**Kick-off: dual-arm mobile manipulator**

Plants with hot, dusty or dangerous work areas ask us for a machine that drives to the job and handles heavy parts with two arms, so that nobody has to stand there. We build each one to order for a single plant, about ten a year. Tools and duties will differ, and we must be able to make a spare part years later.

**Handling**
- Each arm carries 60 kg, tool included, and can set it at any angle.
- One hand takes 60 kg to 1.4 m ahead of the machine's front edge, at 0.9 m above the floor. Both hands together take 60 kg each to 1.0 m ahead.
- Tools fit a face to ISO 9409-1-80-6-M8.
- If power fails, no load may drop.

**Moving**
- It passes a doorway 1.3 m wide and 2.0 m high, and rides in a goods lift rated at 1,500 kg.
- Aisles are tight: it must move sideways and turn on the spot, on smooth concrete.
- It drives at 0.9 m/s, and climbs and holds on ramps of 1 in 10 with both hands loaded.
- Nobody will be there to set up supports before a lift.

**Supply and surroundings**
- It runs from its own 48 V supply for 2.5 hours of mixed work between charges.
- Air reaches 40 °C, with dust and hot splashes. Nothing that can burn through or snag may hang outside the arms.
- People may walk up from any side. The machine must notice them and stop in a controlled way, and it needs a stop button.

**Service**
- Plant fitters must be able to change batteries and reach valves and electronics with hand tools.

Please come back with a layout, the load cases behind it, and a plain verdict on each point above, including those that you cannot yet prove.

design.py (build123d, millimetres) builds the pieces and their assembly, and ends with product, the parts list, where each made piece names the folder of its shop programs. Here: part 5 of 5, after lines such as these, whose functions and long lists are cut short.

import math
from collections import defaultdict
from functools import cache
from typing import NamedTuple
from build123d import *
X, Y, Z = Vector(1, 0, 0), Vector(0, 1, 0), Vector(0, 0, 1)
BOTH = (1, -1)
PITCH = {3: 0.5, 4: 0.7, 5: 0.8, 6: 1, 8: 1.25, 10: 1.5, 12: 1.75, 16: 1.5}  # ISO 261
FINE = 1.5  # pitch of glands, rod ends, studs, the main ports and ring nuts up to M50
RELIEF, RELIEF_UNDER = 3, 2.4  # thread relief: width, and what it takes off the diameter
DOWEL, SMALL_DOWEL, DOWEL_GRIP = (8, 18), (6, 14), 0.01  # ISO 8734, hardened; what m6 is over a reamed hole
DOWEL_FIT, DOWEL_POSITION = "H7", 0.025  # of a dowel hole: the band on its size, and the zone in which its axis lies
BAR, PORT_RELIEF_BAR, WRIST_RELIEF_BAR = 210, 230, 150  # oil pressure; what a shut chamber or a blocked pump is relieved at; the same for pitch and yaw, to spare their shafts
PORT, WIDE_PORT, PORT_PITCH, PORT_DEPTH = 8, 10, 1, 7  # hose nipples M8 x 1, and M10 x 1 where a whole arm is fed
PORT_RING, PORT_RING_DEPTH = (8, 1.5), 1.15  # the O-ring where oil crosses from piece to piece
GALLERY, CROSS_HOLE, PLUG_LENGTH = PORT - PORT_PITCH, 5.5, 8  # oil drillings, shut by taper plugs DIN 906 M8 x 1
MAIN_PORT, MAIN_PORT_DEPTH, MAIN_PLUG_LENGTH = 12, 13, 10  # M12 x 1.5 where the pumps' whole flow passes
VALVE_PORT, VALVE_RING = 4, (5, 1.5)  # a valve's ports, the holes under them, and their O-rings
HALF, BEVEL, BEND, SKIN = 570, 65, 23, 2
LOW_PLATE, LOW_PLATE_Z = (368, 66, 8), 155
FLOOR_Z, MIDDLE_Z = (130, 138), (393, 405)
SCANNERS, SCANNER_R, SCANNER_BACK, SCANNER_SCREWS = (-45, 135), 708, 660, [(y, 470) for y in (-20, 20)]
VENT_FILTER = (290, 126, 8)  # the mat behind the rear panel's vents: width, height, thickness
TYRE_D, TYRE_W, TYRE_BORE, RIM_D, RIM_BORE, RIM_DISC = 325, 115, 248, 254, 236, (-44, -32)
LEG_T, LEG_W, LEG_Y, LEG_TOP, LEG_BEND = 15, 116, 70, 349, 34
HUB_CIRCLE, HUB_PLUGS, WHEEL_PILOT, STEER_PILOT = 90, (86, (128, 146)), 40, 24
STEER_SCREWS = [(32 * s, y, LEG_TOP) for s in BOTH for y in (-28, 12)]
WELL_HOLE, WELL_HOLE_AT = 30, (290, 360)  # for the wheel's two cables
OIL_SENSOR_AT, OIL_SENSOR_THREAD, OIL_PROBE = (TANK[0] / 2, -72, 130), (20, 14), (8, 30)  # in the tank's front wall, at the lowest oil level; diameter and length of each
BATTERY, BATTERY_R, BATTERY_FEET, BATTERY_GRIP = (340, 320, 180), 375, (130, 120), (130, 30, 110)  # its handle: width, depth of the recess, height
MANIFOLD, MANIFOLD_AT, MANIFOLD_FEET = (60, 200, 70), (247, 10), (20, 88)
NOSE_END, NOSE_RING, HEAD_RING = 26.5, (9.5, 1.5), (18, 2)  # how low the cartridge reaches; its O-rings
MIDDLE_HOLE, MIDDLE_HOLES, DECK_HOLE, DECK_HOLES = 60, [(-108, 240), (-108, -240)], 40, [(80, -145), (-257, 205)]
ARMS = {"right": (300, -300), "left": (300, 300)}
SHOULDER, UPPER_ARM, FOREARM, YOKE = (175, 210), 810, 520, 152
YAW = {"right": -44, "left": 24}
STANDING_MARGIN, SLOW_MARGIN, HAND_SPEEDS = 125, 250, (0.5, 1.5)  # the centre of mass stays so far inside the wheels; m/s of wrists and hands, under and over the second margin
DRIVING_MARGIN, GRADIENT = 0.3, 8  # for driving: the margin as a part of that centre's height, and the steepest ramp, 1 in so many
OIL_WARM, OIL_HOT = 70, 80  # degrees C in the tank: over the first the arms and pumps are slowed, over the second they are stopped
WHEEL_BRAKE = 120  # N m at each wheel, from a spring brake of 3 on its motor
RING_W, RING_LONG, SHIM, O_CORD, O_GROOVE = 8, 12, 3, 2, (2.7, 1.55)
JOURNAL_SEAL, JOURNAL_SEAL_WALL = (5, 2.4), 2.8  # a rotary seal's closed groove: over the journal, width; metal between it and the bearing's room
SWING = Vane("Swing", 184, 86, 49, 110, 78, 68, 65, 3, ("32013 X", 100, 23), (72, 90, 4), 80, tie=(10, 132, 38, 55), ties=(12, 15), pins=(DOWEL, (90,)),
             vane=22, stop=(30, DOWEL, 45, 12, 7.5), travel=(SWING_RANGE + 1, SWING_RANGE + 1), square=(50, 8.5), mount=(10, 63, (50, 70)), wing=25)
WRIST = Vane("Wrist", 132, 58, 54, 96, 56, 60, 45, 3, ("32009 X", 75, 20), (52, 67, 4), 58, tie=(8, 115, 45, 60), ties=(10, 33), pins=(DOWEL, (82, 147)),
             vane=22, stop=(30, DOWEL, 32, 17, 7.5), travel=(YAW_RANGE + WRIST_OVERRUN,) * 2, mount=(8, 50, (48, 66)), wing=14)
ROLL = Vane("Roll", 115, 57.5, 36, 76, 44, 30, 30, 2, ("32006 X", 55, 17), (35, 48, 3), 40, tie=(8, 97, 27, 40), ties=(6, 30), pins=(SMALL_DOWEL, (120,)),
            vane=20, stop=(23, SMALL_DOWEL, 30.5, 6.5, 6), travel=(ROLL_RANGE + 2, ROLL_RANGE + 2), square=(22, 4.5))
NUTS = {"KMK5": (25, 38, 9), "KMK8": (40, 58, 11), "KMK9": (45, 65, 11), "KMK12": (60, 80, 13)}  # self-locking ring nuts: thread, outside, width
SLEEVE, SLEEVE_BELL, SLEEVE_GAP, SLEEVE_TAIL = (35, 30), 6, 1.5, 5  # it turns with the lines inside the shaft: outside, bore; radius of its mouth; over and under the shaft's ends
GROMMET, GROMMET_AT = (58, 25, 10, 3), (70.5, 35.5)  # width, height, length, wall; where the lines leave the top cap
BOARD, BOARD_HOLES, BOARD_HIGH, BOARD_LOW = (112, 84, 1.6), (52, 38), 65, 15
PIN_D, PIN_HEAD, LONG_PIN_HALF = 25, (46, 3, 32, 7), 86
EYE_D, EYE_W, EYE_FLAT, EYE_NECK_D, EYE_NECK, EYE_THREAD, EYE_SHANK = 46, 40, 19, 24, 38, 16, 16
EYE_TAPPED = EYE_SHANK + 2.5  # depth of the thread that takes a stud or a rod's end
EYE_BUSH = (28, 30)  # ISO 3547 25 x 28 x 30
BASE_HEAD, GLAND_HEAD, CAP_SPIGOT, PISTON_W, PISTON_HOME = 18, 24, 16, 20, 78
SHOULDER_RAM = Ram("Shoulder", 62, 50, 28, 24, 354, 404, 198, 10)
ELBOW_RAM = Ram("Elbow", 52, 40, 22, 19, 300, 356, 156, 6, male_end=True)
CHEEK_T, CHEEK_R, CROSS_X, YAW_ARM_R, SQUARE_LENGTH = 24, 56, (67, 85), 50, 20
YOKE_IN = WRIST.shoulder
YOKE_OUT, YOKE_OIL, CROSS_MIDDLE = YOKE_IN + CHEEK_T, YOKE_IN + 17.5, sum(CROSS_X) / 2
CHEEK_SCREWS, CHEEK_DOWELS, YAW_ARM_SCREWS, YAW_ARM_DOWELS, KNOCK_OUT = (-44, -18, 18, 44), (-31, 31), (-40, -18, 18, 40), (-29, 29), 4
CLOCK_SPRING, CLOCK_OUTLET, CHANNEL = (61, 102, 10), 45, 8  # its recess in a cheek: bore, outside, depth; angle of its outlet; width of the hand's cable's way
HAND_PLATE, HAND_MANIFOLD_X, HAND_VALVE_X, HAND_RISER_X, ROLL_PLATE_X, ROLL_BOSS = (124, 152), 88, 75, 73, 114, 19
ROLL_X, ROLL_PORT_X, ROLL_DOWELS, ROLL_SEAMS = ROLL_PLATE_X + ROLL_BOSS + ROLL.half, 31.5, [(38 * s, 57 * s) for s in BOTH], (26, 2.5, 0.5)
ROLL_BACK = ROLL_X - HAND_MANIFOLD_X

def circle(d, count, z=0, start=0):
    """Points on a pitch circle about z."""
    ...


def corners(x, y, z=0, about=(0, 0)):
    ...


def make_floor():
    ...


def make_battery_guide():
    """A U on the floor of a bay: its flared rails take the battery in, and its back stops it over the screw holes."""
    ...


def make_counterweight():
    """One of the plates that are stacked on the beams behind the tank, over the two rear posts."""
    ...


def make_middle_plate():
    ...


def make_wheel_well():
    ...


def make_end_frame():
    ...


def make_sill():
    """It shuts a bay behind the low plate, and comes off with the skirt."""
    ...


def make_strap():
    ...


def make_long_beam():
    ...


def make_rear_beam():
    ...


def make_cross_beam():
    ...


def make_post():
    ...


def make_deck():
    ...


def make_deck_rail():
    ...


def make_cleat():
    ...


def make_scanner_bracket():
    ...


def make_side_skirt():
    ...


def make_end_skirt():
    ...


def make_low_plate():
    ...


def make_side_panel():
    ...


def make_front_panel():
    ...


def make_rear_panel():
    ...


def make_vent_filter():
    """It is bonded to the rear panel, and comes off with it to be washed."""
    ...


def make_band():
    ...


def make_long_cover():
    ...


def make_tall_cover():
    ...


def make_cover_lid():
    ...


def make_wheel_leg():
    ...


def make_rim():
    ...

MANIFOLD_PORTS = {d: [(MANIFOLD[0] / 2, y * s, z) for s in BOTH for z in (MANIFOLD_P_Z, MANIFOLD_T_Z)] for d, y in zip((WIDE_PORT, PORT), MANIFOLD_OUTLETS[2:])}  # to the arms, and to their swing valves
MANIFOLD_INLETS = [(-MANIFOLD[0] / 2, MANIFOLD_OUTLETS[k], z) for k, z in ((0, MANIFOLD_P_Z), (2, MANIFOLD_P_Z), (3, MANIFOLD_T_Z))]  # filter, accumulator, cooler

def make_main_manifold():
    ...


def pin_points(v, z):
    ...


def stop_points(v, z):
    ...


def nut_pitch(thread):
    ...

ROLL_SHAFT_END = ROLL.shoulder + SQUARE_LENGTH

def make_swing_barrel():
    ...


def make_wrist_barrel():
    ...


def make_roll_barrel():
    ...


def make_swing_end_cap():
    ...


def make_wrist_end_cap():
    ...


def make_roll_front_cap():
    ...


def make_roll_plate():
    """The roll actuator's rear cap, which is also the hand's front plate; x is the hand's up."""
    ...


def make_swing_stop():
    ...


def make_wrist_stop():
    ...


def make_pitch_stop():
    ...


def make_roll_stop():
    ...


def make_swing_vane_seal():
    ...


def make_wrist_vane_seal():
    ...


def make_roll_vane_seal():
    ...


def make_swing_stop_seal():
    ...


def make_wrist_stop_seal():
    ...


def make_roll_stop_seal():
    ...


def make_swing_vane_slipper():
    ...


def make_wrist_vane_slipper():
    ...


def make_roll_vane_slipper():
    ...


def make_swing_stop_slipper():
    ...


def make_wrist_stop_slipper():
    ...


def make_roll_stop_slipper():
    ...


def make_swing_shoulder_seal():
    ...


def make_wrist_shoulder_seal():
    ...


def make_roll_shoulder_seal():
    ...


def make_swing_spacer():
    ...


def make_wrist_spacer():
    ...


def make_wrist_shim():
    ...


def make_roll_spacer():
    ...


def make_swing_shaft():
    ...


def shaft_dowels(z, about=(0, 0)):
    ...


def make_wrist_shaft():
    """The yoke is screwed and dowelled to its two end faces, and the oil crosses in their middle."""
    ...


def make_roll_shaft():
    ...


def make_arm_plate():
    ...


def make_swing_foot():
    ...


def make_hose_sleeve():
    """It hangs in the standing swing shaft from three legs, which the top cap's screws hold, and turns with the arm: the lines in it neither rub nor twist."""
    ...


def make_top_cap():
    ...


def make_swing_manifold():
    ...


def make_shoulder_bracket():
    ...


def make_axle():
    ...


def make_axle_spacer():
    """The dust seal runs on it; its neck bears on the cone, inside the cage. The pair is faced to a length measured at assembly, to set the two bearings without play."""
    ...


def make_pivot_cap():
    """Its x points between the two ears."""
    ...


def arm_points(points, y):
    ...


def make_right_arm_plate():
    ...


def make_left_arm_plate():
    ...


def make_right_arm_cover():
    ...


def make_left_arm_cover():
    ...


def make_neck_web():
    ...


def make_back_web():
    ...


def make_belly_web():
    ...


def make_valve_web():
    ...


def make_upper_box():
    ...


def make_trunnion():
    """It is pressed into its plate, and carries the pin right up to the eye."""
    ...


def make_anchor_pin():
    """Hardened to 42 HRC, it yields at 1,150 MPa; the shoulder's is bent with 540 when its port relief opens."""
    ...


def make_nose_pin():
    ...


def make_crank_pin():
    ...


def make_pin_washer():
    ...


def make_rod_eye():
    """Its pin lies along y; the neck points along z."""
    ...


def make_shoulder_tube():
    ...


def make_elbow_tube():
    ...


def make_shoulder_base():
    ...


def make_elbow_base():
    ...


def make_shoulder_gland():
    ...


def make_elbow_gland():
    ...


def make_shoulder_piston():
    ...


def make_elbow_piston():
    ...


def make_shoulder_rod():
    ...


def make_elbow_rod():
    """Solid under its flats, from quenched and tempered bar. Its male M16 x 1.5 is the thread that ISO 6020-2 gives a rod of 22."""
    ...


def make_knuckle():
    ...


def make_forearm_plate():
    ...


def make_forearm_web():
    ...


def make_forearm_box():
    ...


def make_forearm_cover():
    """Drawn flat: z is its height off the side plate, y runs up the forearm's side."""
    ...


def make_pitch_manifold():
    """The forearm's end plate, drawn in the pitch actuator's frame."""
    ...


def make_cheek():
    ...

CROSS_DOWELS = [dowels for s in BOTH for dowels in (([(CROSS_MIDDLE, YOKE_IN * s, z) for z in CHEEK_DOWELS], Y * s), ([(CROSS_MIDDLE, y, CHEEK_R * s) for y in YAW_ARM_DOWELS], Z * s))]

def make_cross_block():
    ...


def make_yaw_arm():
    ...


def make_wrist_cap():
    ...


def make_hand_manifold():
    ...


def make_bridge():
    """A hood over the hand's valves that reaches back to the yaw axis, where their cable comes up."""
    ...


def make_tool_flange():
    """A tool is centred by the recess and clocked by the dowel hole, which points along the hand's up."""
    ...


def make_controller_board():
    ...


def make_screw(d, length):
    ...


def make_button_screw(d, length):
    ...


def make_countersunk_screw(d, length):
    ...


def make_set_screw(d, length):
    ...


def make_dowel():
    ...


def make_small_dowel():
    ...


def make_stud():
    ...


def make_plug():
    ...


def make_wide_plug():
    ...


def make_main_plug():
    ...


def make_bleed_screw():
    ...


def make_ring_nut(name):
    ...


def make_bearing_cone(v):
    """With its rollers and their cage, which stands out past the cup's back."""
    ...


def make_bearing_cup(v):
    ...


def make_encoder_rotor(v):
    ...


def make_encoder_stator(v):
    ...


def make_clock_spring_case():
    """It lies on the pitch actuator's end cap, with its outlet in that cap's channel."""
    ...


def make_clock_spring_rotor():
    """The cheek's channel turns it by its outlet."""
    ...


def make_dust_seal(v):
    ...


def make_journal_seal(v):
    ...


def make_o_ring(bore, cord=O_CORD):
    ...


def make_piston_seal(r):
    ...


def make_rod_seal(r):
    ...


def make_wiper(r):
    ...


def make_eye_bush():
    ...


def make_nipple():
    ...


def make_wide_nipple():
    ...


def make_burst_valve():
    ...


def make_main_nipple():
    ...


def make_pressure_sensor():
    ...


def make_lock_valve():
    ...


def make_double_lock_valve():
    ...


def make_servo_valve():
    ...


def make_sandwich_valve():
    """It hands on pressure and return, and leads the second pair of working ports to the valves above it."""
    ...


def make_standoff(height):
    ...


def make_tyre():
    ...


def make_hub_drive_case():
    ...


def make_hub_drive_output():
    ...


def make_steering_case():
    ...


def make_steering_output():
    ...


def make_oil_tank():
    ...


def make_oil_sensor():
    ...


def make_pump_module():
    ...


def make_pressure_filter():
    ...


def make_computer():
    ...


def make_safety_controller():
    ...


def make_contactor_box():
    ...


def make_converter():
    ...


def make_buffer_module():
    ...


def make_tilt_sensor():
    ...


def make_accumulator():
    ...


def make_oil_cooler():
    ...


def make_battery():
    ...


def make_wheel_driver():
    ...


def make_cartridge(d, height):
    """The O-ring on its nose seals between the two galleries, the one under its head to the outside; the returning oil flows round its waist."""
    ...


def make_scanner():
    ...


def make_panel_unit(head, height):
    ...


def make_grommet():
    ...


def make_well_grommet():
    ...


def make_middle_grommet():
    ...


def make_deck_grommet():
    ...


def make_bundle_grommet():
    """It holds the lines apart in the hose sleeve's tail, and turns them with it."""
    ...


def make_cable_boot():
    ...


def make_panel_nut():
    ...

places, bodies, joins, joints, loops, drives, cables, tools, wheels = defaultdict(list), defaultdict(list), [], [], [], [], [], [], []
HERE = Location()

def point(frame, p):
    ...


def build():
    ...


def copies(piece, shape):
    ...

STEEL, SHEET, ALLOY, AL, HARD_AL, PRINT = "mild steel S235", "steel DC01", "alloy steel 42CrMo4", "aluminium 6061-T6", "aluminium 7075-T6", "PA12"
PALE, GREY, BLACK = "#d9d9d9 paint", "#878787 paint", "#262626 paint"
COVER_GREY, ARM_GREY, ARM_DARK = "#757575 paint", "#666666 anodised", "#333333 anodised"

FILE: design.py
MADE = [
    ("structural steel S355", BLACK, "Middle plate, Deck"),
    (STEEL, BLACK, "Floor, Wheel well, End frame, Sill, Strap, Long beam, Cross beam, Post, Deck rail, Cleat, Scanner bracket"),
    (STEEL, "#666666 paint", "Arm plate"),
    ("structural steel S355", GREY, "Wheel leg"),
    (SHEET, GREY, "Side skirt, End skirt"),
    (SHEET, PALE, "Side panel, Front panel, Rear panel"),
    (SHEET, BLACK, "Band, Long cover, Tall cover"),
    (AL, GREY, "Low plate"),
    (AL, "aluminium", "Main manifold"),
    (AL, "#8c8c8c anodised", "Rim"),
    (AL, "#757575 anodised", "Right arm cover, Left arm cover"),
    (HARD_AL, ARM_GREY, "Swing barrel, Swing end cap, Swing manifold, Wrist barrel, Roll front cap, Roll plate, Pitch manifold, Forearm web, Cheek, Yaw arm"),
    (HARD_AL, ARM_DARK, "Shoulder bracket, Right arm plate, Left arm plate, Neck web, Back web, Belly web, Valve web, Knuckle, Forearm plate, Wrist end cap, Roll barrel, Cross block, Hand manifold"),
    (ALLOY, "steel", "Swing shaft, Wrist shaft, Roll shaft, Axle, Nose pin, Crank pin, Swing stop, Wrist stop, Roll stop"),
    (ALLOY, "blackened steel", "Trunnion, Pin washer, Anchor pin"),
    ("PTFE", "#8a6a4a plastic", "Swing shoulder seal, Wrist shoulder seal, Roll shoulder seal"),
    ("steel C45", "steel", "Swing spacer, Wrist spacer, Roll spacer, Axle spacer"),
    ("steel C45", "#666666 steel", "Swing foot, Tool flange, Shoulder base, Elbow base"),
    ("structural steel S355", "#555555 paint", "Shoulder tube, Elbow tube"),
    (ALLOY, "chrome", "Shoulder rod, Elbow rod"),
    ("cast iron", "#555555 steel", "Shoulder gland, Elbow gland, Shoulder piston, Elbow piston"),
    (ALLOY, "#888888 steel", "Rod eye"),
    ("rubber NBR", "black rubber", "Swing vane seal, Wrist vane seal, Roll vane seal, Swing stop seal, Wrist stop seal, Roll stop seal"),
    ("aluminium AlSi10Mg", COVER_GREY, "Top cap, Pivot cap, Upper box, Forearm box, Forearm cover, Wrist cap, Bridge"),
    ("FR4", "green plastic", "Controller board"),
    (STEEL, BLACK, "Counterweight, Battery guide, Cover lid"),
    (ALLOY, "steel", "Pitch stop"),
    ("steel C45", "steel", "Wrist shim"),
    ("PTFE", "#8a6a4a plastic", "Swing vane slipper, Wrist vane slipper, Roll vane slipper, Swing stop slipper, Wrist stop slipper, Roll stop slipper"),
    (STEEL, BLACK, "Rear beam"),
    (PRINT, "white plastic", "Hose sleeve"),
]
# Screws in the arms and wheels, the pistons and studs go in with threadlocker; nipples and plugs with thread sealant.
# The elbow rod's eye goes on with threadlocker too, and is tightened against the rod's shoulder to 100 N m.
# The arms' cap screws are of class 12.9: M8 at 40 N m hold 30 kN, M10 at 75 N m hold 45. At 210 bar the oil lifts an end cap with 162 kN (swing), 146 (wrist) and 103 (roll),
# against 540, 300 and 180 of its ties.
STANDARD = {"Screw": "ISO4762", "Button screw": "ISO7380", "Countersunk screw": "ISO10642", "Set screw": "ISO4026"}


def thread(male, d, points, way, length, pitch=None):
    return [{"male": male, "d": d, "pitch": pitch or PITCH[d], "from": list(Vector(p)), "to": list(Vector(p) + way * length)} for p in points]


def on_axis(male, d, start, end, pitch=FINE):
    return thread(male, d, [(0, 0, start)], Z, end - start, pitch)


def bought(name, material, finish, grams, threads=None):
    return {"bought": name, "material": material, "finish": finish, "grams": grams, **({"threads": threads} if threads else {})}

def piece_list():
    pieces = {n: {"folder": n.lower().replace(" ", "_"), "material": material, "finish": finish} for material, finish, names in MADE for n in names.split(", ")}
    for name in places:
        kind, _, size = name.rpartition(" ")
        if kind in STANDARD:
            pieces[name] = {"bought": f"{STANDARD[kind]} {size}", "finish": "zinc steel" if kind in ("Button screw", "Countersunk screw") else "blackened steel"}
    pieces["Roll shaft"]["threads"] = on_axis(False, 12, ROLL_SHAFT_END - 20, ROLL_SHAFT_END, PITCH[12])
    pieces["Rod eye"]["threads"] = on_axis(False, EYE_THREAD, EYE_NECK - EYE_TAPPED, EYE_NECK)
    for nut, (d, outside, width) in NUTS.items():
        pieces[f"Ring nut {nut}"] = bought(f"self-locking ring nut {nut}, with steel insert and set screw", "steel", "steel", round((outside ** 2 - d ** 2) * width * 0.006), on_axis(False, d, 0, width, nut_pitch(d)))
    for v, grams in ((SWING, 630), (WRIST, 340), (ROLL, 170)):
        code, outside, width = v.bearing
        bearing = f"tapered roller bearing {code} {v.journal} x {outside} x {width}"
        encoder = f"absolute ring encoder {v.journal} x {outside}, 19 bit, 5 V, sealed to IP67, with steel rotor"
        pieces |= {
            f"{v.name} bearing cup": bought(bearing, "steel", "steel", 0.4 * grams), f"{v.name} bearing cone": bought(bearing, "steel", "steel", 0.6 * grams),
            f"{v.name} encoder stator": bought(encoder, "aluminium", "black plastic", 40), f"{v.name} encoder rotor": bought(encoder, "steel", "steel", round(grams / 4)),
            f"{v.name} dust seal": bought(f"radial shaft seal {v.ring} x {outside} x {RING_W} NBR", "rubber NBR", "black rubber", 20),
            "Feed seal" if v is WRIST else f"{v.name} journal seal": bought(f"rotary pressure seal for a groove of {v.journal} x {v.journal + JOURNAL_SEAL[0]} x {JOURNAL_SEAL[1]}, 300 bar", "rubber NBR", "black rubber", 1),
            f"{v.name} shoulder O-ring": {"bought": f"ORING {v.face_o_ring}x{O_CORD}", "material": "rubber NBR"},
            f"{v.name} O-ring": {"bought": f"ORING {v.o_ring}x{O_CORD}", "material": "rubber NBR"}}
    for r in (SHOULDER_RAM, ELBOW_RAM):
        start, end = r.tube
        pieces[f"{r.name} tube"]["threads"] = on_axis(False, r.thread, start + RELIEF, start + CAP_SPIGOT + 1) + on_axis(False, r.thread, end - CAP_SPIGOT - 1, end - RELIEF)
        pieces[f"{r.name} base"]["threads"] = on_axis(True, r.thread, start + RELIEF, start + CAP_SPIGOT)
        pieces[f"{r.name} gland"]["threads"] = on_axis(True, r.thread, end - CAP_SPIGOT, end - RELIEF)
        pieces[f"{r.name} piston"]["threads"] = on_axis(False, EYE_THREAD, 0, PISTON_W)
        pieces[f"{r.name} rod"]["threads"] = on_axis(True, EYE_THREAD, 0, PISTON_W - RELIEF)
        if r.male_end:
            pieces[f"{r.name} rod"]["threads"] += on_axis(True, EYE_THREAD, r.rod_length + RELIEF, r.rod_length + EYE_SHANK)
        pieces |= {
            f"{r.name} piston seal": bought(f"piston seal {r.bore} x {r.bore - 8} x 3.6, 300 bar", "rubber NBR", "black rubber", 3),
            f"{r.name} rod seal": bought(f"rod seal {r.rod} x {r.rod + 6} x 3.6, 300 bar", "rubber NBR", "black rubber", 2),
            f"{r.name} wiper": bought(f"rod wiper {r.rod} x {r.rod + 6} x 4", "rubber NBR", "black rubber", 2),
            f"{r.name} cylinder O-ring": {"bought": f"ORING {r.thread - 3}x{O_CORD}", "material": "rubber NBR"}}
    steering = "flat servo actuator 48 V 200 W, strain wave 100:1, with encoder, brake and crossed roller bearing"
    hub = f"wheel hub motor 48 V 750 W, planetary 40:1, with encoder and spring brake, {WHEEL_BRAKE} N m at the wheel"
    limits = (f"margin {STANDING_MARGIN} mm, hands at {HAND_SPEEDS[0]} m/s under {SLOW_MARGIN} mm and {HAND_SPEEDS[1]} m/s over it, "
              f"driving from {DRIVING_MARGIN} of the centre's height and up to 1 in {GRADIENT}, slow with oil over {OIL_WARM} C and stop over {OIL_HOT} C")
    clock_spring = "clock spring cassette {} x {}, 24 ways, 2 A, half a turn each way".format(*CLOCK_SPRING)
    bay = thread(False, 8, corners(*BATTERY_FEET), Z, 16)
    return pieces | {
        "Eye bush": bought("PTFE-lined wrapped bush ISO 3547 {} x {} x {}".format(PIN_D, *EYE_BUSH), "steel", "bronze", 28),
        "Stud": bought("stud DIN 976 M16x1.5 x 32, 10.9", "steel", "blackened steel", 45, on_axis(True, EYE_THREAD, 0, 2 * EYE_SHANK)),
        "Plug": bought("taper plug DIN 906 M8x1", "steel", "zinc steel", 2, on_axis(True, PORT, -PLUG_LENGTH, 0, PORT_PITCH)),
        "Main plug": bought("taper plug DIN 906 M12x1.5", "steel", "zinc steel", 6, on_axis(True, MAIN_PORT, -MAIN_PLUG_LENGTH, 0)),
        "Wide plug": bought("taper plug DIN 906 M10x1", "steel", "zinc steel", 4, on_axis(True, WIDE_PORT, -PLUG_LENGTH, 0, PORT_PITCH)),
        "Bleed screw": bought("bleed screw M10x1 with cap", "steel", "#555555 steel", 12, on_axis(True, WIDE_PORT, -PLUG_LENGTH, 0, PORT_PITCH)),
        "Wide nipple": bought("hose nipple M10x1 taper, 400 bar", "steel", "zinc steel", 12, on_axis(True, WIDE_PORT, -6, 0, PORT_PITCH)),
        "Burst valve": bought("hose-burst valve M8x1 taper with hose nipple, seat-tight, shuts at 10 L/min, 350 bar", "steel", "zinc steel", 12, on_axis(True, PORT, -6, 0, PORT_PITCH)),
        "Nipple": bought("hose nipple M8x1 taper, 400 bar", "steel", "zinc steel", 7, on_axis(True, PORT, -6, 0, PORT_PITCH)),
        "Main nipple": bought("hose nipple M12x1.5 taper, 400 bar", "steel", "zinc steel", 18, on_axis(True, MAIN_PORT, -MAIN_PLUG_LENGTH, 0)),
        "Pressure sensor": bought("pressure sensor M12x1.5, 250 bar, 24 V 20 mA", "steel", "steel", 70, on_axis(True, MAIN_PORT, -MAIN_PLUG_LENGTH, 0)),
        "Servo valve": bought("nozzle-flapper servo valve, 6.5 L/min, 210 bar, 20 mA", "aluminium", "#222222 anodised", 110),
        "Sandwich valve": bought("nozzle-flapper servo valve for stacking, 6.5 L/min, 210 bar, 20 mA", "aluminium", "#222222 anodised", 110),
        "Lock valve": bought(f"solenoid lock valve block 24 V 6 W, 350 bar, with two pressure sensors and two port reliefs set to {PORT_RELIEF_BAR} bar", "aluminium", "#222222 anodised", 340),
        "Pitch lock valve": bought(f"solenoid lock valve block 24 V 6 W, 350 bar, with two pressure sensors and two port reliefs set to {WRIST_RELIEF_BAR} bar", "aluminium", "#222222 anodised", 340),
        "Vent filter": bought("washable filter mat of knitted steel {} x {} x {}".format(*VENT_FILTER), "steel", "steel", 90),
        "Double lock valve": bought(f"solenoid lock valve block for two axes 24 V 6 W, 350 bar, with four pressure sensors and four port reliefs, set to {WRIST_RELIEF_BAR} bar for yaw and {PORT_RELIEF_BAR} bar for roll", "aluminium", "#222222 anodised", 390),
        "Clock spring case": bought(clock_spring, "PA6", "black plastic", 30),
        "Clock spring rotor": bought(clock_spring, "PA6", "black plastic", 40),
        "Long standoff": bought(f"hexagon standoff M3x{BOARD_HIGH} male-female", "brass", "brass", 13, on_axis(True, 3, -5, 0, PITCH[3]) + on_axis(False, 3, BOARD_HIGH - 8, BOARD_HIGH, PITCH[3])),
        "Short standoff": bought("hexagon standoff M3x15 male-female", "brass", "brass", 3, on_axis(True, 3, -5, 0, PITCH[3]) + on_axis(False, 3, BOARD_LOW - 8, BOARD_LOW, PITCH[3])),
        "Tyre": bought("press-on polyurethane tyre 325 x 115 for a rim of 254", "TPU", "#202020 rubber", 7000),
        "Steering case": bought(steering, "aluminium", "#222222 paint", 3000),
        "Steering output": bought(steering, "steel", "steel", 2500, thread(False, 8, STEER_SCREWS, Z, 16)),
        "Hub drive case": bought(hub, "aluminium", "#a0a0a0 paint", 9000, thread(False, 8, circle(HUB_CIRCLE, 6, LEG_Y), -Z, 16)),
        "Hub drive output": bought(hub, "steel", "steel", 4000, thread(False, 8, circle(HUB_CIRCLE, 6, RIM_DISC[1]), Z, 16)),
        "Battery": bought("LiFePO4 battery 48 V 70 Ah 100 A, with protection, thermistors and handle", "steel", "#1d3557 paint", 34000, bay),
        "Wheel driver": bought("eight-axis servo driver 48 V 8 x 40 A, with brake outputs, safe ramp and safe torque off", "aluminium", "#555555 paint", 6000, bay),
        "Oil tank": bought("aluminium hydraulic tank 20 L with breather and return filter, filled", "aluminium", "aluminium", 20000, thread(False, OIL_SENSOR_THREAD[0], [OIL_SENSOR_AT], -X, OIL_SENSOR_THREAD[1], FINE)),
        "Oil sensor": bought("oil temperature and level sensor M20x1.5 with its seal, 24 V 20 mA", "steel", "steel", 120, on_axis(True, OIL_SENSOR_THREAD[0], -OIL_SENSOR_THREAD[1], 0)),
        "Pump module": bought(f"pump module 48 V 2.4 kW, brushless motor with inverter, gear pump 5.5 L/min for 250 bar, relief valve set to {PORT_RELIEF_BAR} bar and check valve", "aluminium", "#555555 paint", 9200),
        "Pressure filter": bought("pressure filter 3 micron with three inlets, 315 bar, 30 L/min, with an element that bears 250 bar and a clogging switch at 5 bar", "steel", "#555555 paint", 2600),
        "Accumulator": bought("bladder accumulator 2 L, 330 bar, with clamps", "steel", "#a02020 paint", 11000),
        "Oil cooler": bought("oil cooler 4 kW with two guarded fans 24 V 30 W", "aluminium", "#222222 paint", 7000),
        "Relief valve": bought("relief valve cartridge M16x1.5, set to 210 bar", "steel", "zinc steel", 150, on_axis(True, 16, -12, 0)),
        "Dump valve": bought("solenoid dump valve cartridge M16x1.5, 24 V 14 W, normally open", "steel", "black plastic", 300, on_axis(True, 16, -12, 0)),
        "Computer": bought("fanless computer 24 V 60 W with CAN and radio link", "aluminium", "#555555 paint", 2200),
        "Safety controller": bought(f"two-channel safety controller 24 V with radio stop receiver, CANopen Safety, delayed outputs and load moment limiter for arms and wheels, set to: {limits}", "ABS", "#303030 plastic", 700),
        "Contactor box": bought("power distribution box 48 V 300 A with main fuse, branch fuses, two contactors and a key relay 48 V 30 A with precharge", "steel", "#222222 paint", 4000),
        "Converter": bought("DC converter 48 V to 24 V 500 W", "aluminium", "aluminium", 1200),
        "Buffer module": bought("capacitor buffer module 24 V 10 A, 1 kJ", "aluminium", "aluminium", 600),
        "Tilt sensor": bought("two-axis tilt sensor 24 V with CANopen Safety", "aluminium", "#303030 paint", 120),
        "Key switch": bought("key switch 22 mm, 48 V 2 A", "PA6", "black plastic", 60, on_axis(True, 22, -16, 0)),
        "Scanner": bought("safety laser scanner 275 degrees, 24 V 4 W", "aluminium", "#303030 paint", 700, thread(False, 5, [(SCANNER_BACK, y, z) for y, z in SCANNER_SCREWS], X, 10)),
        "Stop button": bought("emergency stop button 22 mm, two break contacts", "PA6", "#c0281e plastic", 60, on_axis(True, 22, -16, 0)),
        "Charging socket": bought("charging socket 22 mm, 48 V 40 A, two poles", "PA6", "black plastic", 50, on_axis(True, 22, -16, 0)),
        "Dowel": bought("hardened dowel ISO 8734 {} m6 x {}".format(*DOWEL), "steel", "steel", 7),
        "Small dowel": bought("hardened dowel ISO 8734 {} m6 x {}".format(*SMALL_DOWEL), "steel", "steel", 3),
        "Port O-ring": {"bought": f"ORING {PORT_RING[0]}x{PORT_RING[1]}", "material": "rubber NBR"},
        "Valve O-ring": {"bought": "ORING {}x{}".format(*VALVE_RING), "material": "rubber NBR"},
        "Nose O-ring": {"bought": "ORING {}x{}".format(*NOSE_RING), "material": "rubber NBR"},
        "Head O-ring": {"bought": "ORING {}x{}".format(*HEAD_RING), "material": "rubber NBR"},
        "Grommet": bought("rectangular cable grommet {} x {}, NBR".format(*GROMMET), "rubber NBR", "black rubber", 5),
        "Well grommet": bought(f"cable grommet for a hole of {WELL_HOLE}, NBR", "rubber NBR", "black rubber", 5),
        "Middle grommet": bought(f"cable grommet for a hole of {MIDDLE_HOLE}, NBR", "rubber NBR", "black rubber", 15),
        "Deck grommet": bought(f"cable grommet for a hole of {DECK_HOLE}, NBR", "rubber NBR", "black rubber", 12),
        "Bundle grommet": bought(f"slit multi-hole cable grommet for a hole of {SLEEVE[1]}, NBR", "rubber NBR", "black rubber", 7),
        "Cable boot": bought("blind cable boot 7 x 44, NBR", "rubber NBR", "#555555 rubber", 3),
        "Panel nut": bought("panel nut M22x1.5", "PA6", "black plastic", 3, on_axis(False, 22, 0, 6)),
    }


def tolerance_list():
    """Dowel holes are blind from the joint, so no reamer passes through both pieces: each pattern is reamed in one set-up, and measured on every piece."""
    def holes(points, way):
        return [{"at": point(HERE, Vector(p) - way * DOWEL[1] / 4), "size": DOWEL_FIT, "position": DOWEL_POSITION} for p in points]

    patterns = defaultdict(list, {
        "Wrist shaft": [(shaft_dowels(WRIST.shoulder * s), Z * s) for s in BOTH],
        "Cheek": [(arm_points(shaft_dowels(0) + [(CROSS_MIDDLE, z) for z in CHEEK_DOWELS], -YOKE_IN), Y)],
        "Yaw arm": [(shaft_dowels(YOKE_IN, (YOKE, 0)) + [(CROSS_MIDDLE, y, CHEEK_R) for y in YAW_ARM_DOWELS], -Z)],
        "Cross block": CROSS_DOWELS,
        "Hand manifold": [([(HAND_MANIFOLD_X, y, z) for y, z in ROLL_DOWELS], X)],
        "Roll plate": [([(z, y, ROLL_BACK) for y, z in ROLL_DOWELS], Z)],
    })
    for v, caps in ((SWING, ["Swing end cap"]), (WRIST, ["Wrist end cap"]), (ROLL, ["Roll front cap", "Roll plate"])):
        patterns[f"{v.name} barrel"] = [(pin_points(v, v.half * s), Z * s) for s in BOTH]
        for cap in caps:
            patterns[cap].append((pin_points(v, v.half) + stop_points(v, v.half), -Z))
    return {piece: {"general": "ISO 2768-mK", "features": [hole for face in faces for hole in holes(*face)]} for piece, faces in patterns.items()}


def manifold_mouth(port_at):
    return point(Pos(*MANIFOLD_AT, MIDDLE_Z[1]), port_at)


def both_arms(**moves):
    """The same move in both arms; a pair is (right, left)."""
    return {f"{side} {joint}": value[k] if isinstance(value, tuple) else value for k, side in enumerate(ARMS) for joint, value in moves.items()}


if __name__ == "__main__":
    order = build()
    assembly = Compound(children=[
        *copies("Floor", make_floor()),  # Floor
        *copies("Battery guide", make_battery_guide()),  # Battery guide
        *copies("Wheel well", make_wheel_well()),  # Wheel well
        *copies("Middle plate", make_middle_plate()),  # Middle plate
        *copies("End frame", make_end_frame()),  # End frame
        *copies("Strap", make_strap()),  # Strap
        *copies("Rear beam", make_rear_beam()),  # Rear beam
        *copies("Long beam", make_long_beam()),  # Long beam
        *copies("Cross beam", make_cross_beam()),  # Cross beam
        *copies("Post", make_post()),  # Post
        *copies("Counterweight", make_counterweight()),  # Counterweight
        *copies("Middle grommet", make_middle_grommet()),  # Middle grommet
        *copies("Well grommet", make_well_grommet()),  # Well grommet
        *copies("Steering case", make_steering_case()),  # Steering case
        *copies("Steering output", make_steering_output()),  # Steering output
        *copies("Wheel leg", make_wheel_leg()),  # Wheel leg
        *copies("Rim", make_rim()),  # Rim
        *copies("Tyre", make_tyre()),  # Tyre
        *copies("Hub drive case", make_hub_drive_case()),  # Hub drive case
        *copies("Hub drive output", make_hub_drive_output()),  # Hub drive output
        *copies("Wheel driver", make_wheel_driver()),  # Wheel driver
        *copies("Battery", make_battery()),  # Battery
        *copies("Oil tank", make_oil_tank()),  # Oil tank
        *copies("Pump module", make_pump_module()),  # Pump module
        *copies("Pressure filter", make_pressure_filter()),  # Pressure filter
        *copies("Computer", make_computer()),  # Computer
        *copies("Safety controller", make_safety_controller()),  # Safety controller
        *copies("Contactor box", make_contactor_box()),  # Contactor box
        *copies("Converter", make_converter()),  # Converter
        *copies("Buffer module", make_buffer_module()),  # Buffer module
        *copies("Tilt sensor", make_tilt_sensor()),  # Tilt sensor
        *copies("Oil sensor", make_oil_sensor()),  # Oil sensor
        *copies("Main manifold", make_main_manifold()),  # Main manifold
        *copies("Main plug", make_main_plug()),  # Main plug
        *copies("Nipple", make_nipple()),  # Nipple
        *copies("Wide nipple", make_wide_nipple()),  # Wide nipple
        *copies("Main nipple", make_main_nipple()),  # Main nipple
        *copies("Pressure sensor", make_pressure_sensor()),  # Pressure sensor
        *copies("Relief valve", make_cartridge(20, 50)),  # Relief valve
        *copies("Dump valve", make_cartridge(36, 60)),  # Dump valve
        *copies("Head O-ring", make_o_ring(*HEAD_RING)),  # Head O-ring
        *copies("Nose O-ring", make_o_ring(*NOSE_RING)),  # Nose O-ring
        *copies("Deck", make_deck()),  # Deck
        *copies("Deck rail", make_deck_rail()),  # Deck rail
        *copies("Cleat", make_cleat()),  # Cleat
        *copies("Deck grommet", make_deck_grommet()),  # Deck grommet
        *copies("Scanner bracket", make_scanner_bracket()),  # Scanner bracket
        *copies("Scanner", make_scanner()),  # Scanner
        *copies("Accumulator", make_accumulator()),  # Accumulator
        *copies("Oil cooler", make_oil_cooler()),  # Oil cooler
        *copies("Long cover", make_long_cover()),  # Long cover
        *copies("Tall cover", make_tall_cover()),  # Tall cover
        *copies("Cover lid", make_cover_lid()),  # Cover lid
        *copies("Swing shaft", make_swing_shaft()),  # Swing shaft
        *copies("Swing vane seal", make_swing_vane_seal()),  # Swing vane seal
        *copies("Swing vane slipper", make_swing_vane_slipper()),  # Swing vane slipper
        *copies("Swing stop", make_swing_stop()),  # Swing stop
        *copies("Swing stop seal", make_swing_stop_seal()),  # Swing stop seal
        *copies("Swing stop slipper", make_swing_stop_slipper()),  # Swing stop slipper
        *copies("Dowel", make_dowel()),  # Dowel
        *copies("Swing barrel", make_swing_barrel()),  # Swing barrel
        *copies("Swing O-ring", make_o_ring(SWING.o_ring)),  # Swing O-ring
        *copies("Swing end cap", make_swing_end_cap()),  # Swing end cap
        *copies("Swing journal seal", make_journal_seal(SWING)),  # Swing journal seal
        *copies("Swing shoulder O-ring", make_o_ring(SWING.face_o_ring)),  # Swing shoulder O-ring
        *copies("Swing shoulder seal", make_swing_shoulder_seal()),  # Swing shoulder seal
        *copies("Swing bearing cup", make_bearing_cup(SWING)),  # Swing bearing cup
        *copies("Swing bearing cone", make_bearing_cone(SWING)),  # Swing bearing cone
        *copies("Swing encoder stator", make_encoder_stator(SWING)),  # Swing encoder stator
        *copies("Swing encoder rotor", make_encoder_rotor(SWING)),  # Swing encoder rotor
        *copies("Swing spacer", make_swing_spacer()),  # Swing spacer
        *copies("Swing dust seal", make_dust_seal(SWING)),  # Swing dust seal
        *copies("Ring nut KMK12", make_ring_nut("KMK12")),  # Ring nut KMK12
        *copies("Port O-ring", make_o_ring(*PORT_RING)),  # Port O-ring
        *copies("Swing manifold", make_swing_manifold()),  # Swing manifold
        *copies("Valve O-ring", make_o_ring(*VALVE_RING)),  # Valve O-ring
        *copies("Lock valve", make_lock_valve()),  # Lock valve
        *copies("Pitch lock valve", make_lock_valve()),  # Pitch lock valve
        *copies("Servo valve", make_servo_valve()),  # Servo valve
        *copies("Shoulder bracket", make_shoulder_bracket()),  # Shoulder bracket
        *copies("Arm plate", make_arm_plate()),  # Arm plate
        *copies("Swing foot", make_swing_foot()),  # Swing foot
        *copies("Ring nut KMK9", make_ring_nut("KMK9")),  # Ring nut KMK9
        *copies("Hose sleeve", make_hose_sleeve()),  # Hose sleeve
        *copies("Bundle grommet", make_bundle_grommet()),  # Bundle grommet
        *copies("Top cap", make_top_cap()),  # Top cap
        *copies("Grommet", make_grommet()),  # Grommet
        *copies("Shoulder rod", make_shoulder_rod()),  # Shoulder rod
        *copies("Shoulder piston", make_shoulder_piston()),  # Shoulder piston
        *copies("Shoulder piston seal", make_piston_seal(SHOULDER_RAM)),  # Shoulder piston seal
        *copies("Shoulder tube", make_shoulder_tube()),  # Shoulder tube
        *copies("Shoulder gland", make_shoulder_gland()),  # Shoulder gland
        *copies("Shoulder rod seal", make_rod_seal(SHOULDER_RAM)),  # Shoulder rod seal
        *copies("Shoulder wiper", make_wiper(SHOULDER_RAM)),  # Shoulder wiper
        *copies("Shoulder cylinder O-ring", make_o_ring(SHOULDER_RAM.thread - 3)),  # Shoulder cylinder O-ring
        *copies("Shoulder base", make_shoulder_base()),  # Shoulder base
        *copies("Burst valve", make_burst_valve()),  # Burst valve
        *copies("Stud", make_stud()),  # Stud
        *copies("Rod eye", make_rod_eye()),  # Rod eye
        *copies("Eye bush", make_eye_bush()),  # Eye bush
        *copies("Elbow rod", make_elbow_rod()),  # Elbow rod
        *copies("Elbow piston", make_elbow_piston()),  # Elbow piston
        *copies("Elbow piston seal", make_piston_seal(ELBOW_RAM)),  # Elbow piston seal
        *copies("Elbow tube", make_elbow_tube()),  # Elbow tube
        *copies("Elbow gland", make_elbow_gland()),  # Elbow gland
        *copies("Elbow rod seal", make_rod_seal(ELBOW_RAM)),  # Elbow rod seal
        *copies("Elbow wiper", make_wiper(ELBOW_RAM)),  # Elbow wiper
        *copies("Elbow cylinder O-ring", make_o_ring(ELBOW_RAM.thread - 3)),  # Elbow cylinder O-ring
        *copies("Elbow base", make_elbow_base()),  # Elbow base
        *copies("Valve web", make_valve_web()),  # Valve web
        *copies("Plug", make_plug()),  # Plug
        *copies("Long standoff", make_standoff(BOARD_HIGH)),  # Long standoff
        *copies("Controller board", make_controller_board()),  # Controller board
        *copies("Right arm plate", make_right_arm_plate()),  # Right arm plate
        *copies("Neck web", make_neck_web()),  # Neck web
        *copies("Back web", make_back_web()),  # Back web
        *copies("Belly web", make_belly_web()),  # Belly web
        *copies("Trunnion", make_trunnion()),  # Trunnion
        *copies("Left arm plate", make_left_arm_plate()),  # Left arm plate
        *copies("Anchor pin", make_anchor_pin()),  # Anchor pin
        *copies("Pin washer", make_pin_washer()),  # Pin washer
        *copies("Right arm cover", make_right_arm_cover()),  # Right arm cover
        *copies("Left arm cover", make_left_arm_cover()),  # Left arm cover
        *copies("Upper box", make_upper_box()),  # Upper box
        *copies("Cable boot", make_cable_boot()),  # Cable boot
        *copies("Axle", make_axle()),  # Axle
        *copies("Axle spacer", make_axle_spacer()),  # Axle spacer
        *copies("Wrist bearing cup", make_bearing_cup(WRIST)),  # Wrist bearing cup
        *copies("Wrist bearing cone", make_bearing_cone(WRIST)),  # Wrist bearing cone
        *copies("Wrist encoder stator", make_encoder_stator(WRIST)),  # Wrist encoder stator
        *copies("Wrist encoder rotor", make_encoder_rotor(WRIST)),  # Wrist encoder rotor
        *copies("Wrist shim", make_wrist_shim()),  # Wrist shim
        *copies("Ring nut KMK8", make_ring_nut("KMK8")),  # Ring nut KMK8
        *copies("Pivot cap", make_pivot_cap()),  # Pivot cap
        *copies("Wrist spacer", make_wrist_spacer()),  # Wrist spacer
        *copies("Wrist dust seal", make_dust_seal(WRIST)),  # Wrist dust seal
        *copies("Nose pin", make_nose_pin()),  # Nose pin
        *copies("Roll shaft", make_roll_shaft()),  # Roll shaft
        *copies("Roll vane seal", make_roll_vane_seal()),  # Roll vane seal
        *copies("Roll vane slipper", make_roll_vane_slipper()),  # Roll vane slipper
        *copies("Roll stop", make_roll_stop()),  # Roll stop
        *copies("Roll stop seal", make_roll_stop_seal()),  # Roll stop seal
        *copies("Roll stop slipper", make_roll_stop_slipper()),  # Roll stop slipper
        *copies("Small dowel", make_small_dowel()),  # Small dowel
        *copies("Roll barrel", make_roll_barrel()),  # Roll barrel
        *copies("Roll O-ring", make_o_ring(ROLL.o_ring)),  # Roll O-ring
        *copies("Roll front cap", make_roll_front_cap()),  # Roll front cap
        *copies("Roll journal seal", make_journal_seal(ROLL)),  # Roll journal seal
        *copies("Roll shoulder O-ring", make_o_ring(ROLL.face_o_ring)),  # Roll shoulder O-ring
        *copies("Roll shoulder seal", make_roll_shoulder_seal()),  # Roll shoulder seal
        *copies("Roll bearing cup", make_bearing_cup(ROLL)),  # Roll bearing cup
        *copies("Roll bearing cone", make_bearing_cone(ROLL)),  # Roll bearing cone
        *copies("Roll spacer", make_roll_spacer()),  # Roll spacer
        *copies("Roll dust seal", make_dust_seal(ROLL)),  # Roll dust seal
        *copies("Roll plate", make_roll_plate()),  # Roll plate
        *copies("Roll encoder stator", make_encoder_stator(ROLL)),  # Roll encoder stator
        *copies("Roll encoder rotor", make_encoder_rotor(ROLL)),  # Roll encoder rotor
        *copies("Ring nut KMK5", make_ring_nut("KMK5")),  # Ring nut KMK5
        *copies("Tool flange", make_tool_flange()),  # Tool flange
        *copies("Countersunk screw M12x30", make_countersunk_screw(12, 30)),  # Countersunk screw M12x30
        *copies("Wrist shaft", make_wrist_shaft()),  # Wrist shaft
        *copies("Wrist vane seal", make_wrist_vane_seal()),  # Wrist vane seal
        *copies("Wrist vane slipper", make_wrist_vane_slipper()),  # Wrist vane slipper
        *copies("Wrist stop", make_wrist_stop()),  # Wrist stop
        *copies("Wrist stop seal", make_wrist_stop_seal()),  # Wrist stop seal
        *copies("Wrist stop slipper", make_wrist_stop_slipper()),  # Wrist stop slipper
        *copies("Wrist barrel", make_wrist_barrel()),  # Wrist barrel
        *copies("Wrist O-ring", make_o_ring(WRIST.o_ring)),  # Wrist O-ring
        *copies("Wrist end cap", make_wrist_end_cap()),  # Wrist end cap
        *copies("Feed seal", make_journal_seal(WRIST)),  # Feed seal
        *copies("Wrist shoulder O-ring", make_o_ring(WRIST.face_o_ring)),  # Wrist shoulder O-ring
        *copies("Wrist shoulder seal", make_wrist_shoulder_seal()),  # Wrist shoulder seal
        *copies("Hand manifold", make_hand_manifold()),  # Hand manifold
        *copies("Bleed screw", make_bleed_screw()),  # Bleed screw
        *copies("Wide plug", make_wide_plug()),  # Wide plug
        *copies("Double lock valve", make_double_lock_valve()),  # Double lock valve
        *copies("Sandwich valve", make_sandwich_valve()),  # Sandwich valve
        *copies("Yaw arm", make_yaw_arm()),  # Yaw arm
        *copies("Cross block", make_cross_block()),  # Cross block
        *copies("Wrist cap", make_wrist_cap()),  # Wrist cap
        *copies("Bridge", make_bridge()),  # Bridge
        *copies("Pitch stop", make_pitch_stop()),  # Pitch stop
        *copies("Pitch manifold", make_pitch_manifold()),  # Pitch manifold
        *copies("Forearm web", make_forearm_web()),  # Forearm web
        *copies("Short standoff", make_standoff(BOARD_LOW)),  # Short standoff
        *copies("Forearm box", make_forearm_box()),  # Forearm box
        *copies("Forearm plate", make_forearm_plate()),  # Forearm plate
        *copies("Knuckle", make_knuckle()),  # Knuckle
        *copies("Forearm cover", make_forearm_cover()),  # Forearm cover
        *copies("Clock spring case", make_clock_spring_case()),  # Clock spring case
        *copies("Clock spring rotor", make_clock_spring_rotor()),  # Clock spring rotor
        *copies("Cheek", make_cheek()),  # Cheek
        *copies("Crank pin", make_crank_pin()),  # Crank pin
        *copies("End skirt", make_end_skirt()),  # End skirt
        *copies("Low plate", make_low_plate()),  # Low plate
        *copies("Sill", make_sill()),  # Sill

        *copies("Front panel", make_front_panel()),  # Front panel
        *copies("Rear panel", make_rear_panel()),  # Rear panel
        *copies("Vent filter", make_vent_filter()),  # Vent filter
        *copies("Stop button", make_panel_unit(40, 28)),  # Stop button
        *copies("Panel nut", make_panel_nut()),  # Panel nut
        *copies("Key switch", make_panel_unit(26, 18)),  # Key switch
        *copies("Charging socket", make_panel_unit(28, 14)),  # Charging socket
        *copies("Side skirt", make_side_skirt()),  # Side skirt
        *copies("Side panel", make_side_panel()),  # Side panel
        *copies("Band", make_band()),  # Band
        *copies("Button screw M4x8", make_button_screw(4, 8)),  # Button screw M4x8
        *copies("Countersunk screw M5x16", make_countersunk_screw(5, 16)),  # Countersunk screw M5x16
        *copies("Countersunk screw M10x30", make_countersunk_screw(10, 30)),  # Countersunk screw M10x30
        *copies("Screw M3x6", make_screw(3, 6)),  # Screw M3x6
        *copies("Screw M4x16", make_screw(4, 16)),  # Screw M4x16
        *copies("Screw M4x20", make_screw(4, 20)),  # Screw M4x20
        *copies("Screw M4x40", make_screw(4, 40)),  # Screw M4x40
        *copies("Screw M4x55", make_screw(4, 55)),  # Screw M4x55
        *copies("Screw M4x75", make_screw(4, 75)),  # Screw M4x75
        *copies("Screw M5x12", make_screw(5, 12)),  # Screw M5x12
        *copies("Screw M5x16", make_screw(5, 16)),  # Screw M5x16
        *copies("Screw M6x16", make_screw(6, 16)),  # Screw M6x16
        *copies("Screw M6x30", make_screw(6, 30)),  # Screw M6x30
        *copies("Screw M6x40", make_screw(6, 40)),  # Screw M6x40
        *copies("Screw M6x60", make_screw(6, 60)),  # Screw M6x60
        *copies("Screw M8x20", make_screw(8, 20)),  # Screw M8x20
        *copies("Screw M8x25", make_screw(8, 25)),  # Screw M8x25
        *copies("Screw M8x30", make_screw(8, 30)),  # Screw M8x30
        *copies("Screw M8x40", make_screw(8, 40)),  # Screw M8x40
        *copies("Screw M8x60", make_screw(8, 60)),  # Screw M8x60
        *copies("Screw M10x22", make_screw(10, 22)),  # Screw M10x22
        *copies("Screw M10x30", make_screw(10, 30)),  # Screw M10x30
        *copies("Screw M10x35", make_screw(10, 35)),  # Screw M10x35
        *copies("Screw M10x40", make_screw(10, 40)),  # Screw M10x40
        *copies("Screw M10x55", make_screw(10, 55)),  # Screw M10x55
        *copies("Set screw M8x25", make_set_screw(8, 25)),  # Set screw M8x25
    ])

    product = {
        "name": "Dual-arm hydraulic mobile manipulator",
        "yearly": 10,
        "pieces": piece_list(),
        "tolerances": tolerance_list(),
        "bodies": dict(bodies),
        "joins": joins,
        "joints": joints,
        "loops": loops,
        "drives": drives,
        "tools": tools,
        "rolls": {"along": [1, 0, 0], "wheels": wheels},
        # 48 V: three batteries, 100 A each, 16 mm2 pairs -> contactor box (main fuse 300 A, branch fuses, two contactors); charging socket, 40 A -> contactor box.
        # 48 V behind the contactors: three pump modules, 50 A each, own inverters; wheel driver, 100 A, 16 mm2.
        # 48 V before them: the key switch closes only the coil of the key relay, 0.1 A; that relay, in the contactor box, precharges and feeds the converter, 11 A.
        # 24 V, 20 A, from the converter: computer 2.5 A, cooler fans 2.5 A, safety controller, which feeds both scanners 0.4 A, the dump valve 0.6 A, the tilt sensor, the tank's oil sensor and the arms.
        # The buffer module lies across that rail, and keeps it up for four seconds if the 48 V fail; the accumulator does the same for the oil.
        # From the computer: CAN to the safety controller, to the wheel driver and from pump to pump; 24 V and signal for the main pressure sensor and the filter's clogging switch.
        # Wheel driver: four hub motors, 40 A peak, and four steering actuators, 10 A peak; one hybrid cable each, with phases, brake and encoder.
        # Each arm's bus, from the safety controller: 24 V 1 A for two boards, 24 V 1.5 A for the lock valves, and CAN, which it reads for the load moment and hands on to the computer.
        # Upper board: servo valves (20 mA), lock valves (0.25 A, with two pressure sensors) and encoders (5 V) of swing, shoulder and elbow, a lead each.
        # Forearm board: the same for pitch, a lead each, and for yaw and roll, which share a lock valve's coil, through the hand's harness and its clock spring. It ends the bus, and its second bus socket stays free.
        # Stop button, radio stop, scanners, load moment, hot or low oil or a lost supply -> safety controller: a stop of category 1. Servo valves and wheels ramp down;
        # after 0.5 s the lock valves shut and the dump valve opens, and after 1.2 s come safe torque off, the brakes and the contactors.
        # Oil, 210 bar, 16 L/min: tank -> pumps -> filter -> main manifold (relief and dump valve, accumulator) -> arms -> main manifold -> cooler -> tank.
        # Ahead of the filter each pump has its own relief valve, with a hose back to the tank.
        "cables": cables,
        "order": order,
        "show": [
            {"move": {"roll": 400, **both_arms(shoulder=20, elbow=10, pitch=-30, yaw=(-YAW["right"], -YAW["left"]))}, "seconds": 1.5},
            {"move": both_arms(swing=(-20, 20), shoulder=-35, elbow=50, pitch=-20, yaw=(87, -67)), "seconds": 2},
            {"move": both_arms(swing=(-8, 8), shoulder=5, elbow=55, pitch=-60, roll=(120, -120)), "seconds": 2},
            {"move": {**both_arms(swing=0, shoulder=0, elbow=0, pitch=0, yaw=0, roll=0), **{j["name"]: 45 for j in joints if j["name"].endswith("steering")}}, "seconds": 1.5},
        ],
        "spec": {
            "grams": 1_235_000,
            "volts": 48,
            "run_hours": 2.5,
            "size": [None, 2 * (HALF + LOW_PLATE[2]), None],
            "loads": [{"in": f"{piece}-1", "bar": PORT_RELIEF_BAR} for piece in ("Shoulder tube", "Elbow tube", "Swing barrel", "Wrist barrel", "Roll barrel")],
            "flows": [{"of": "hydraulic oil", "bar": BAR, "in": manifold_mouth(MANIFOLD_INLETS[0]), "out": manifold_mouth(MANIFOLD_PORTS[WIDE_PORT][0]), "bore": 6}],
        },
    }
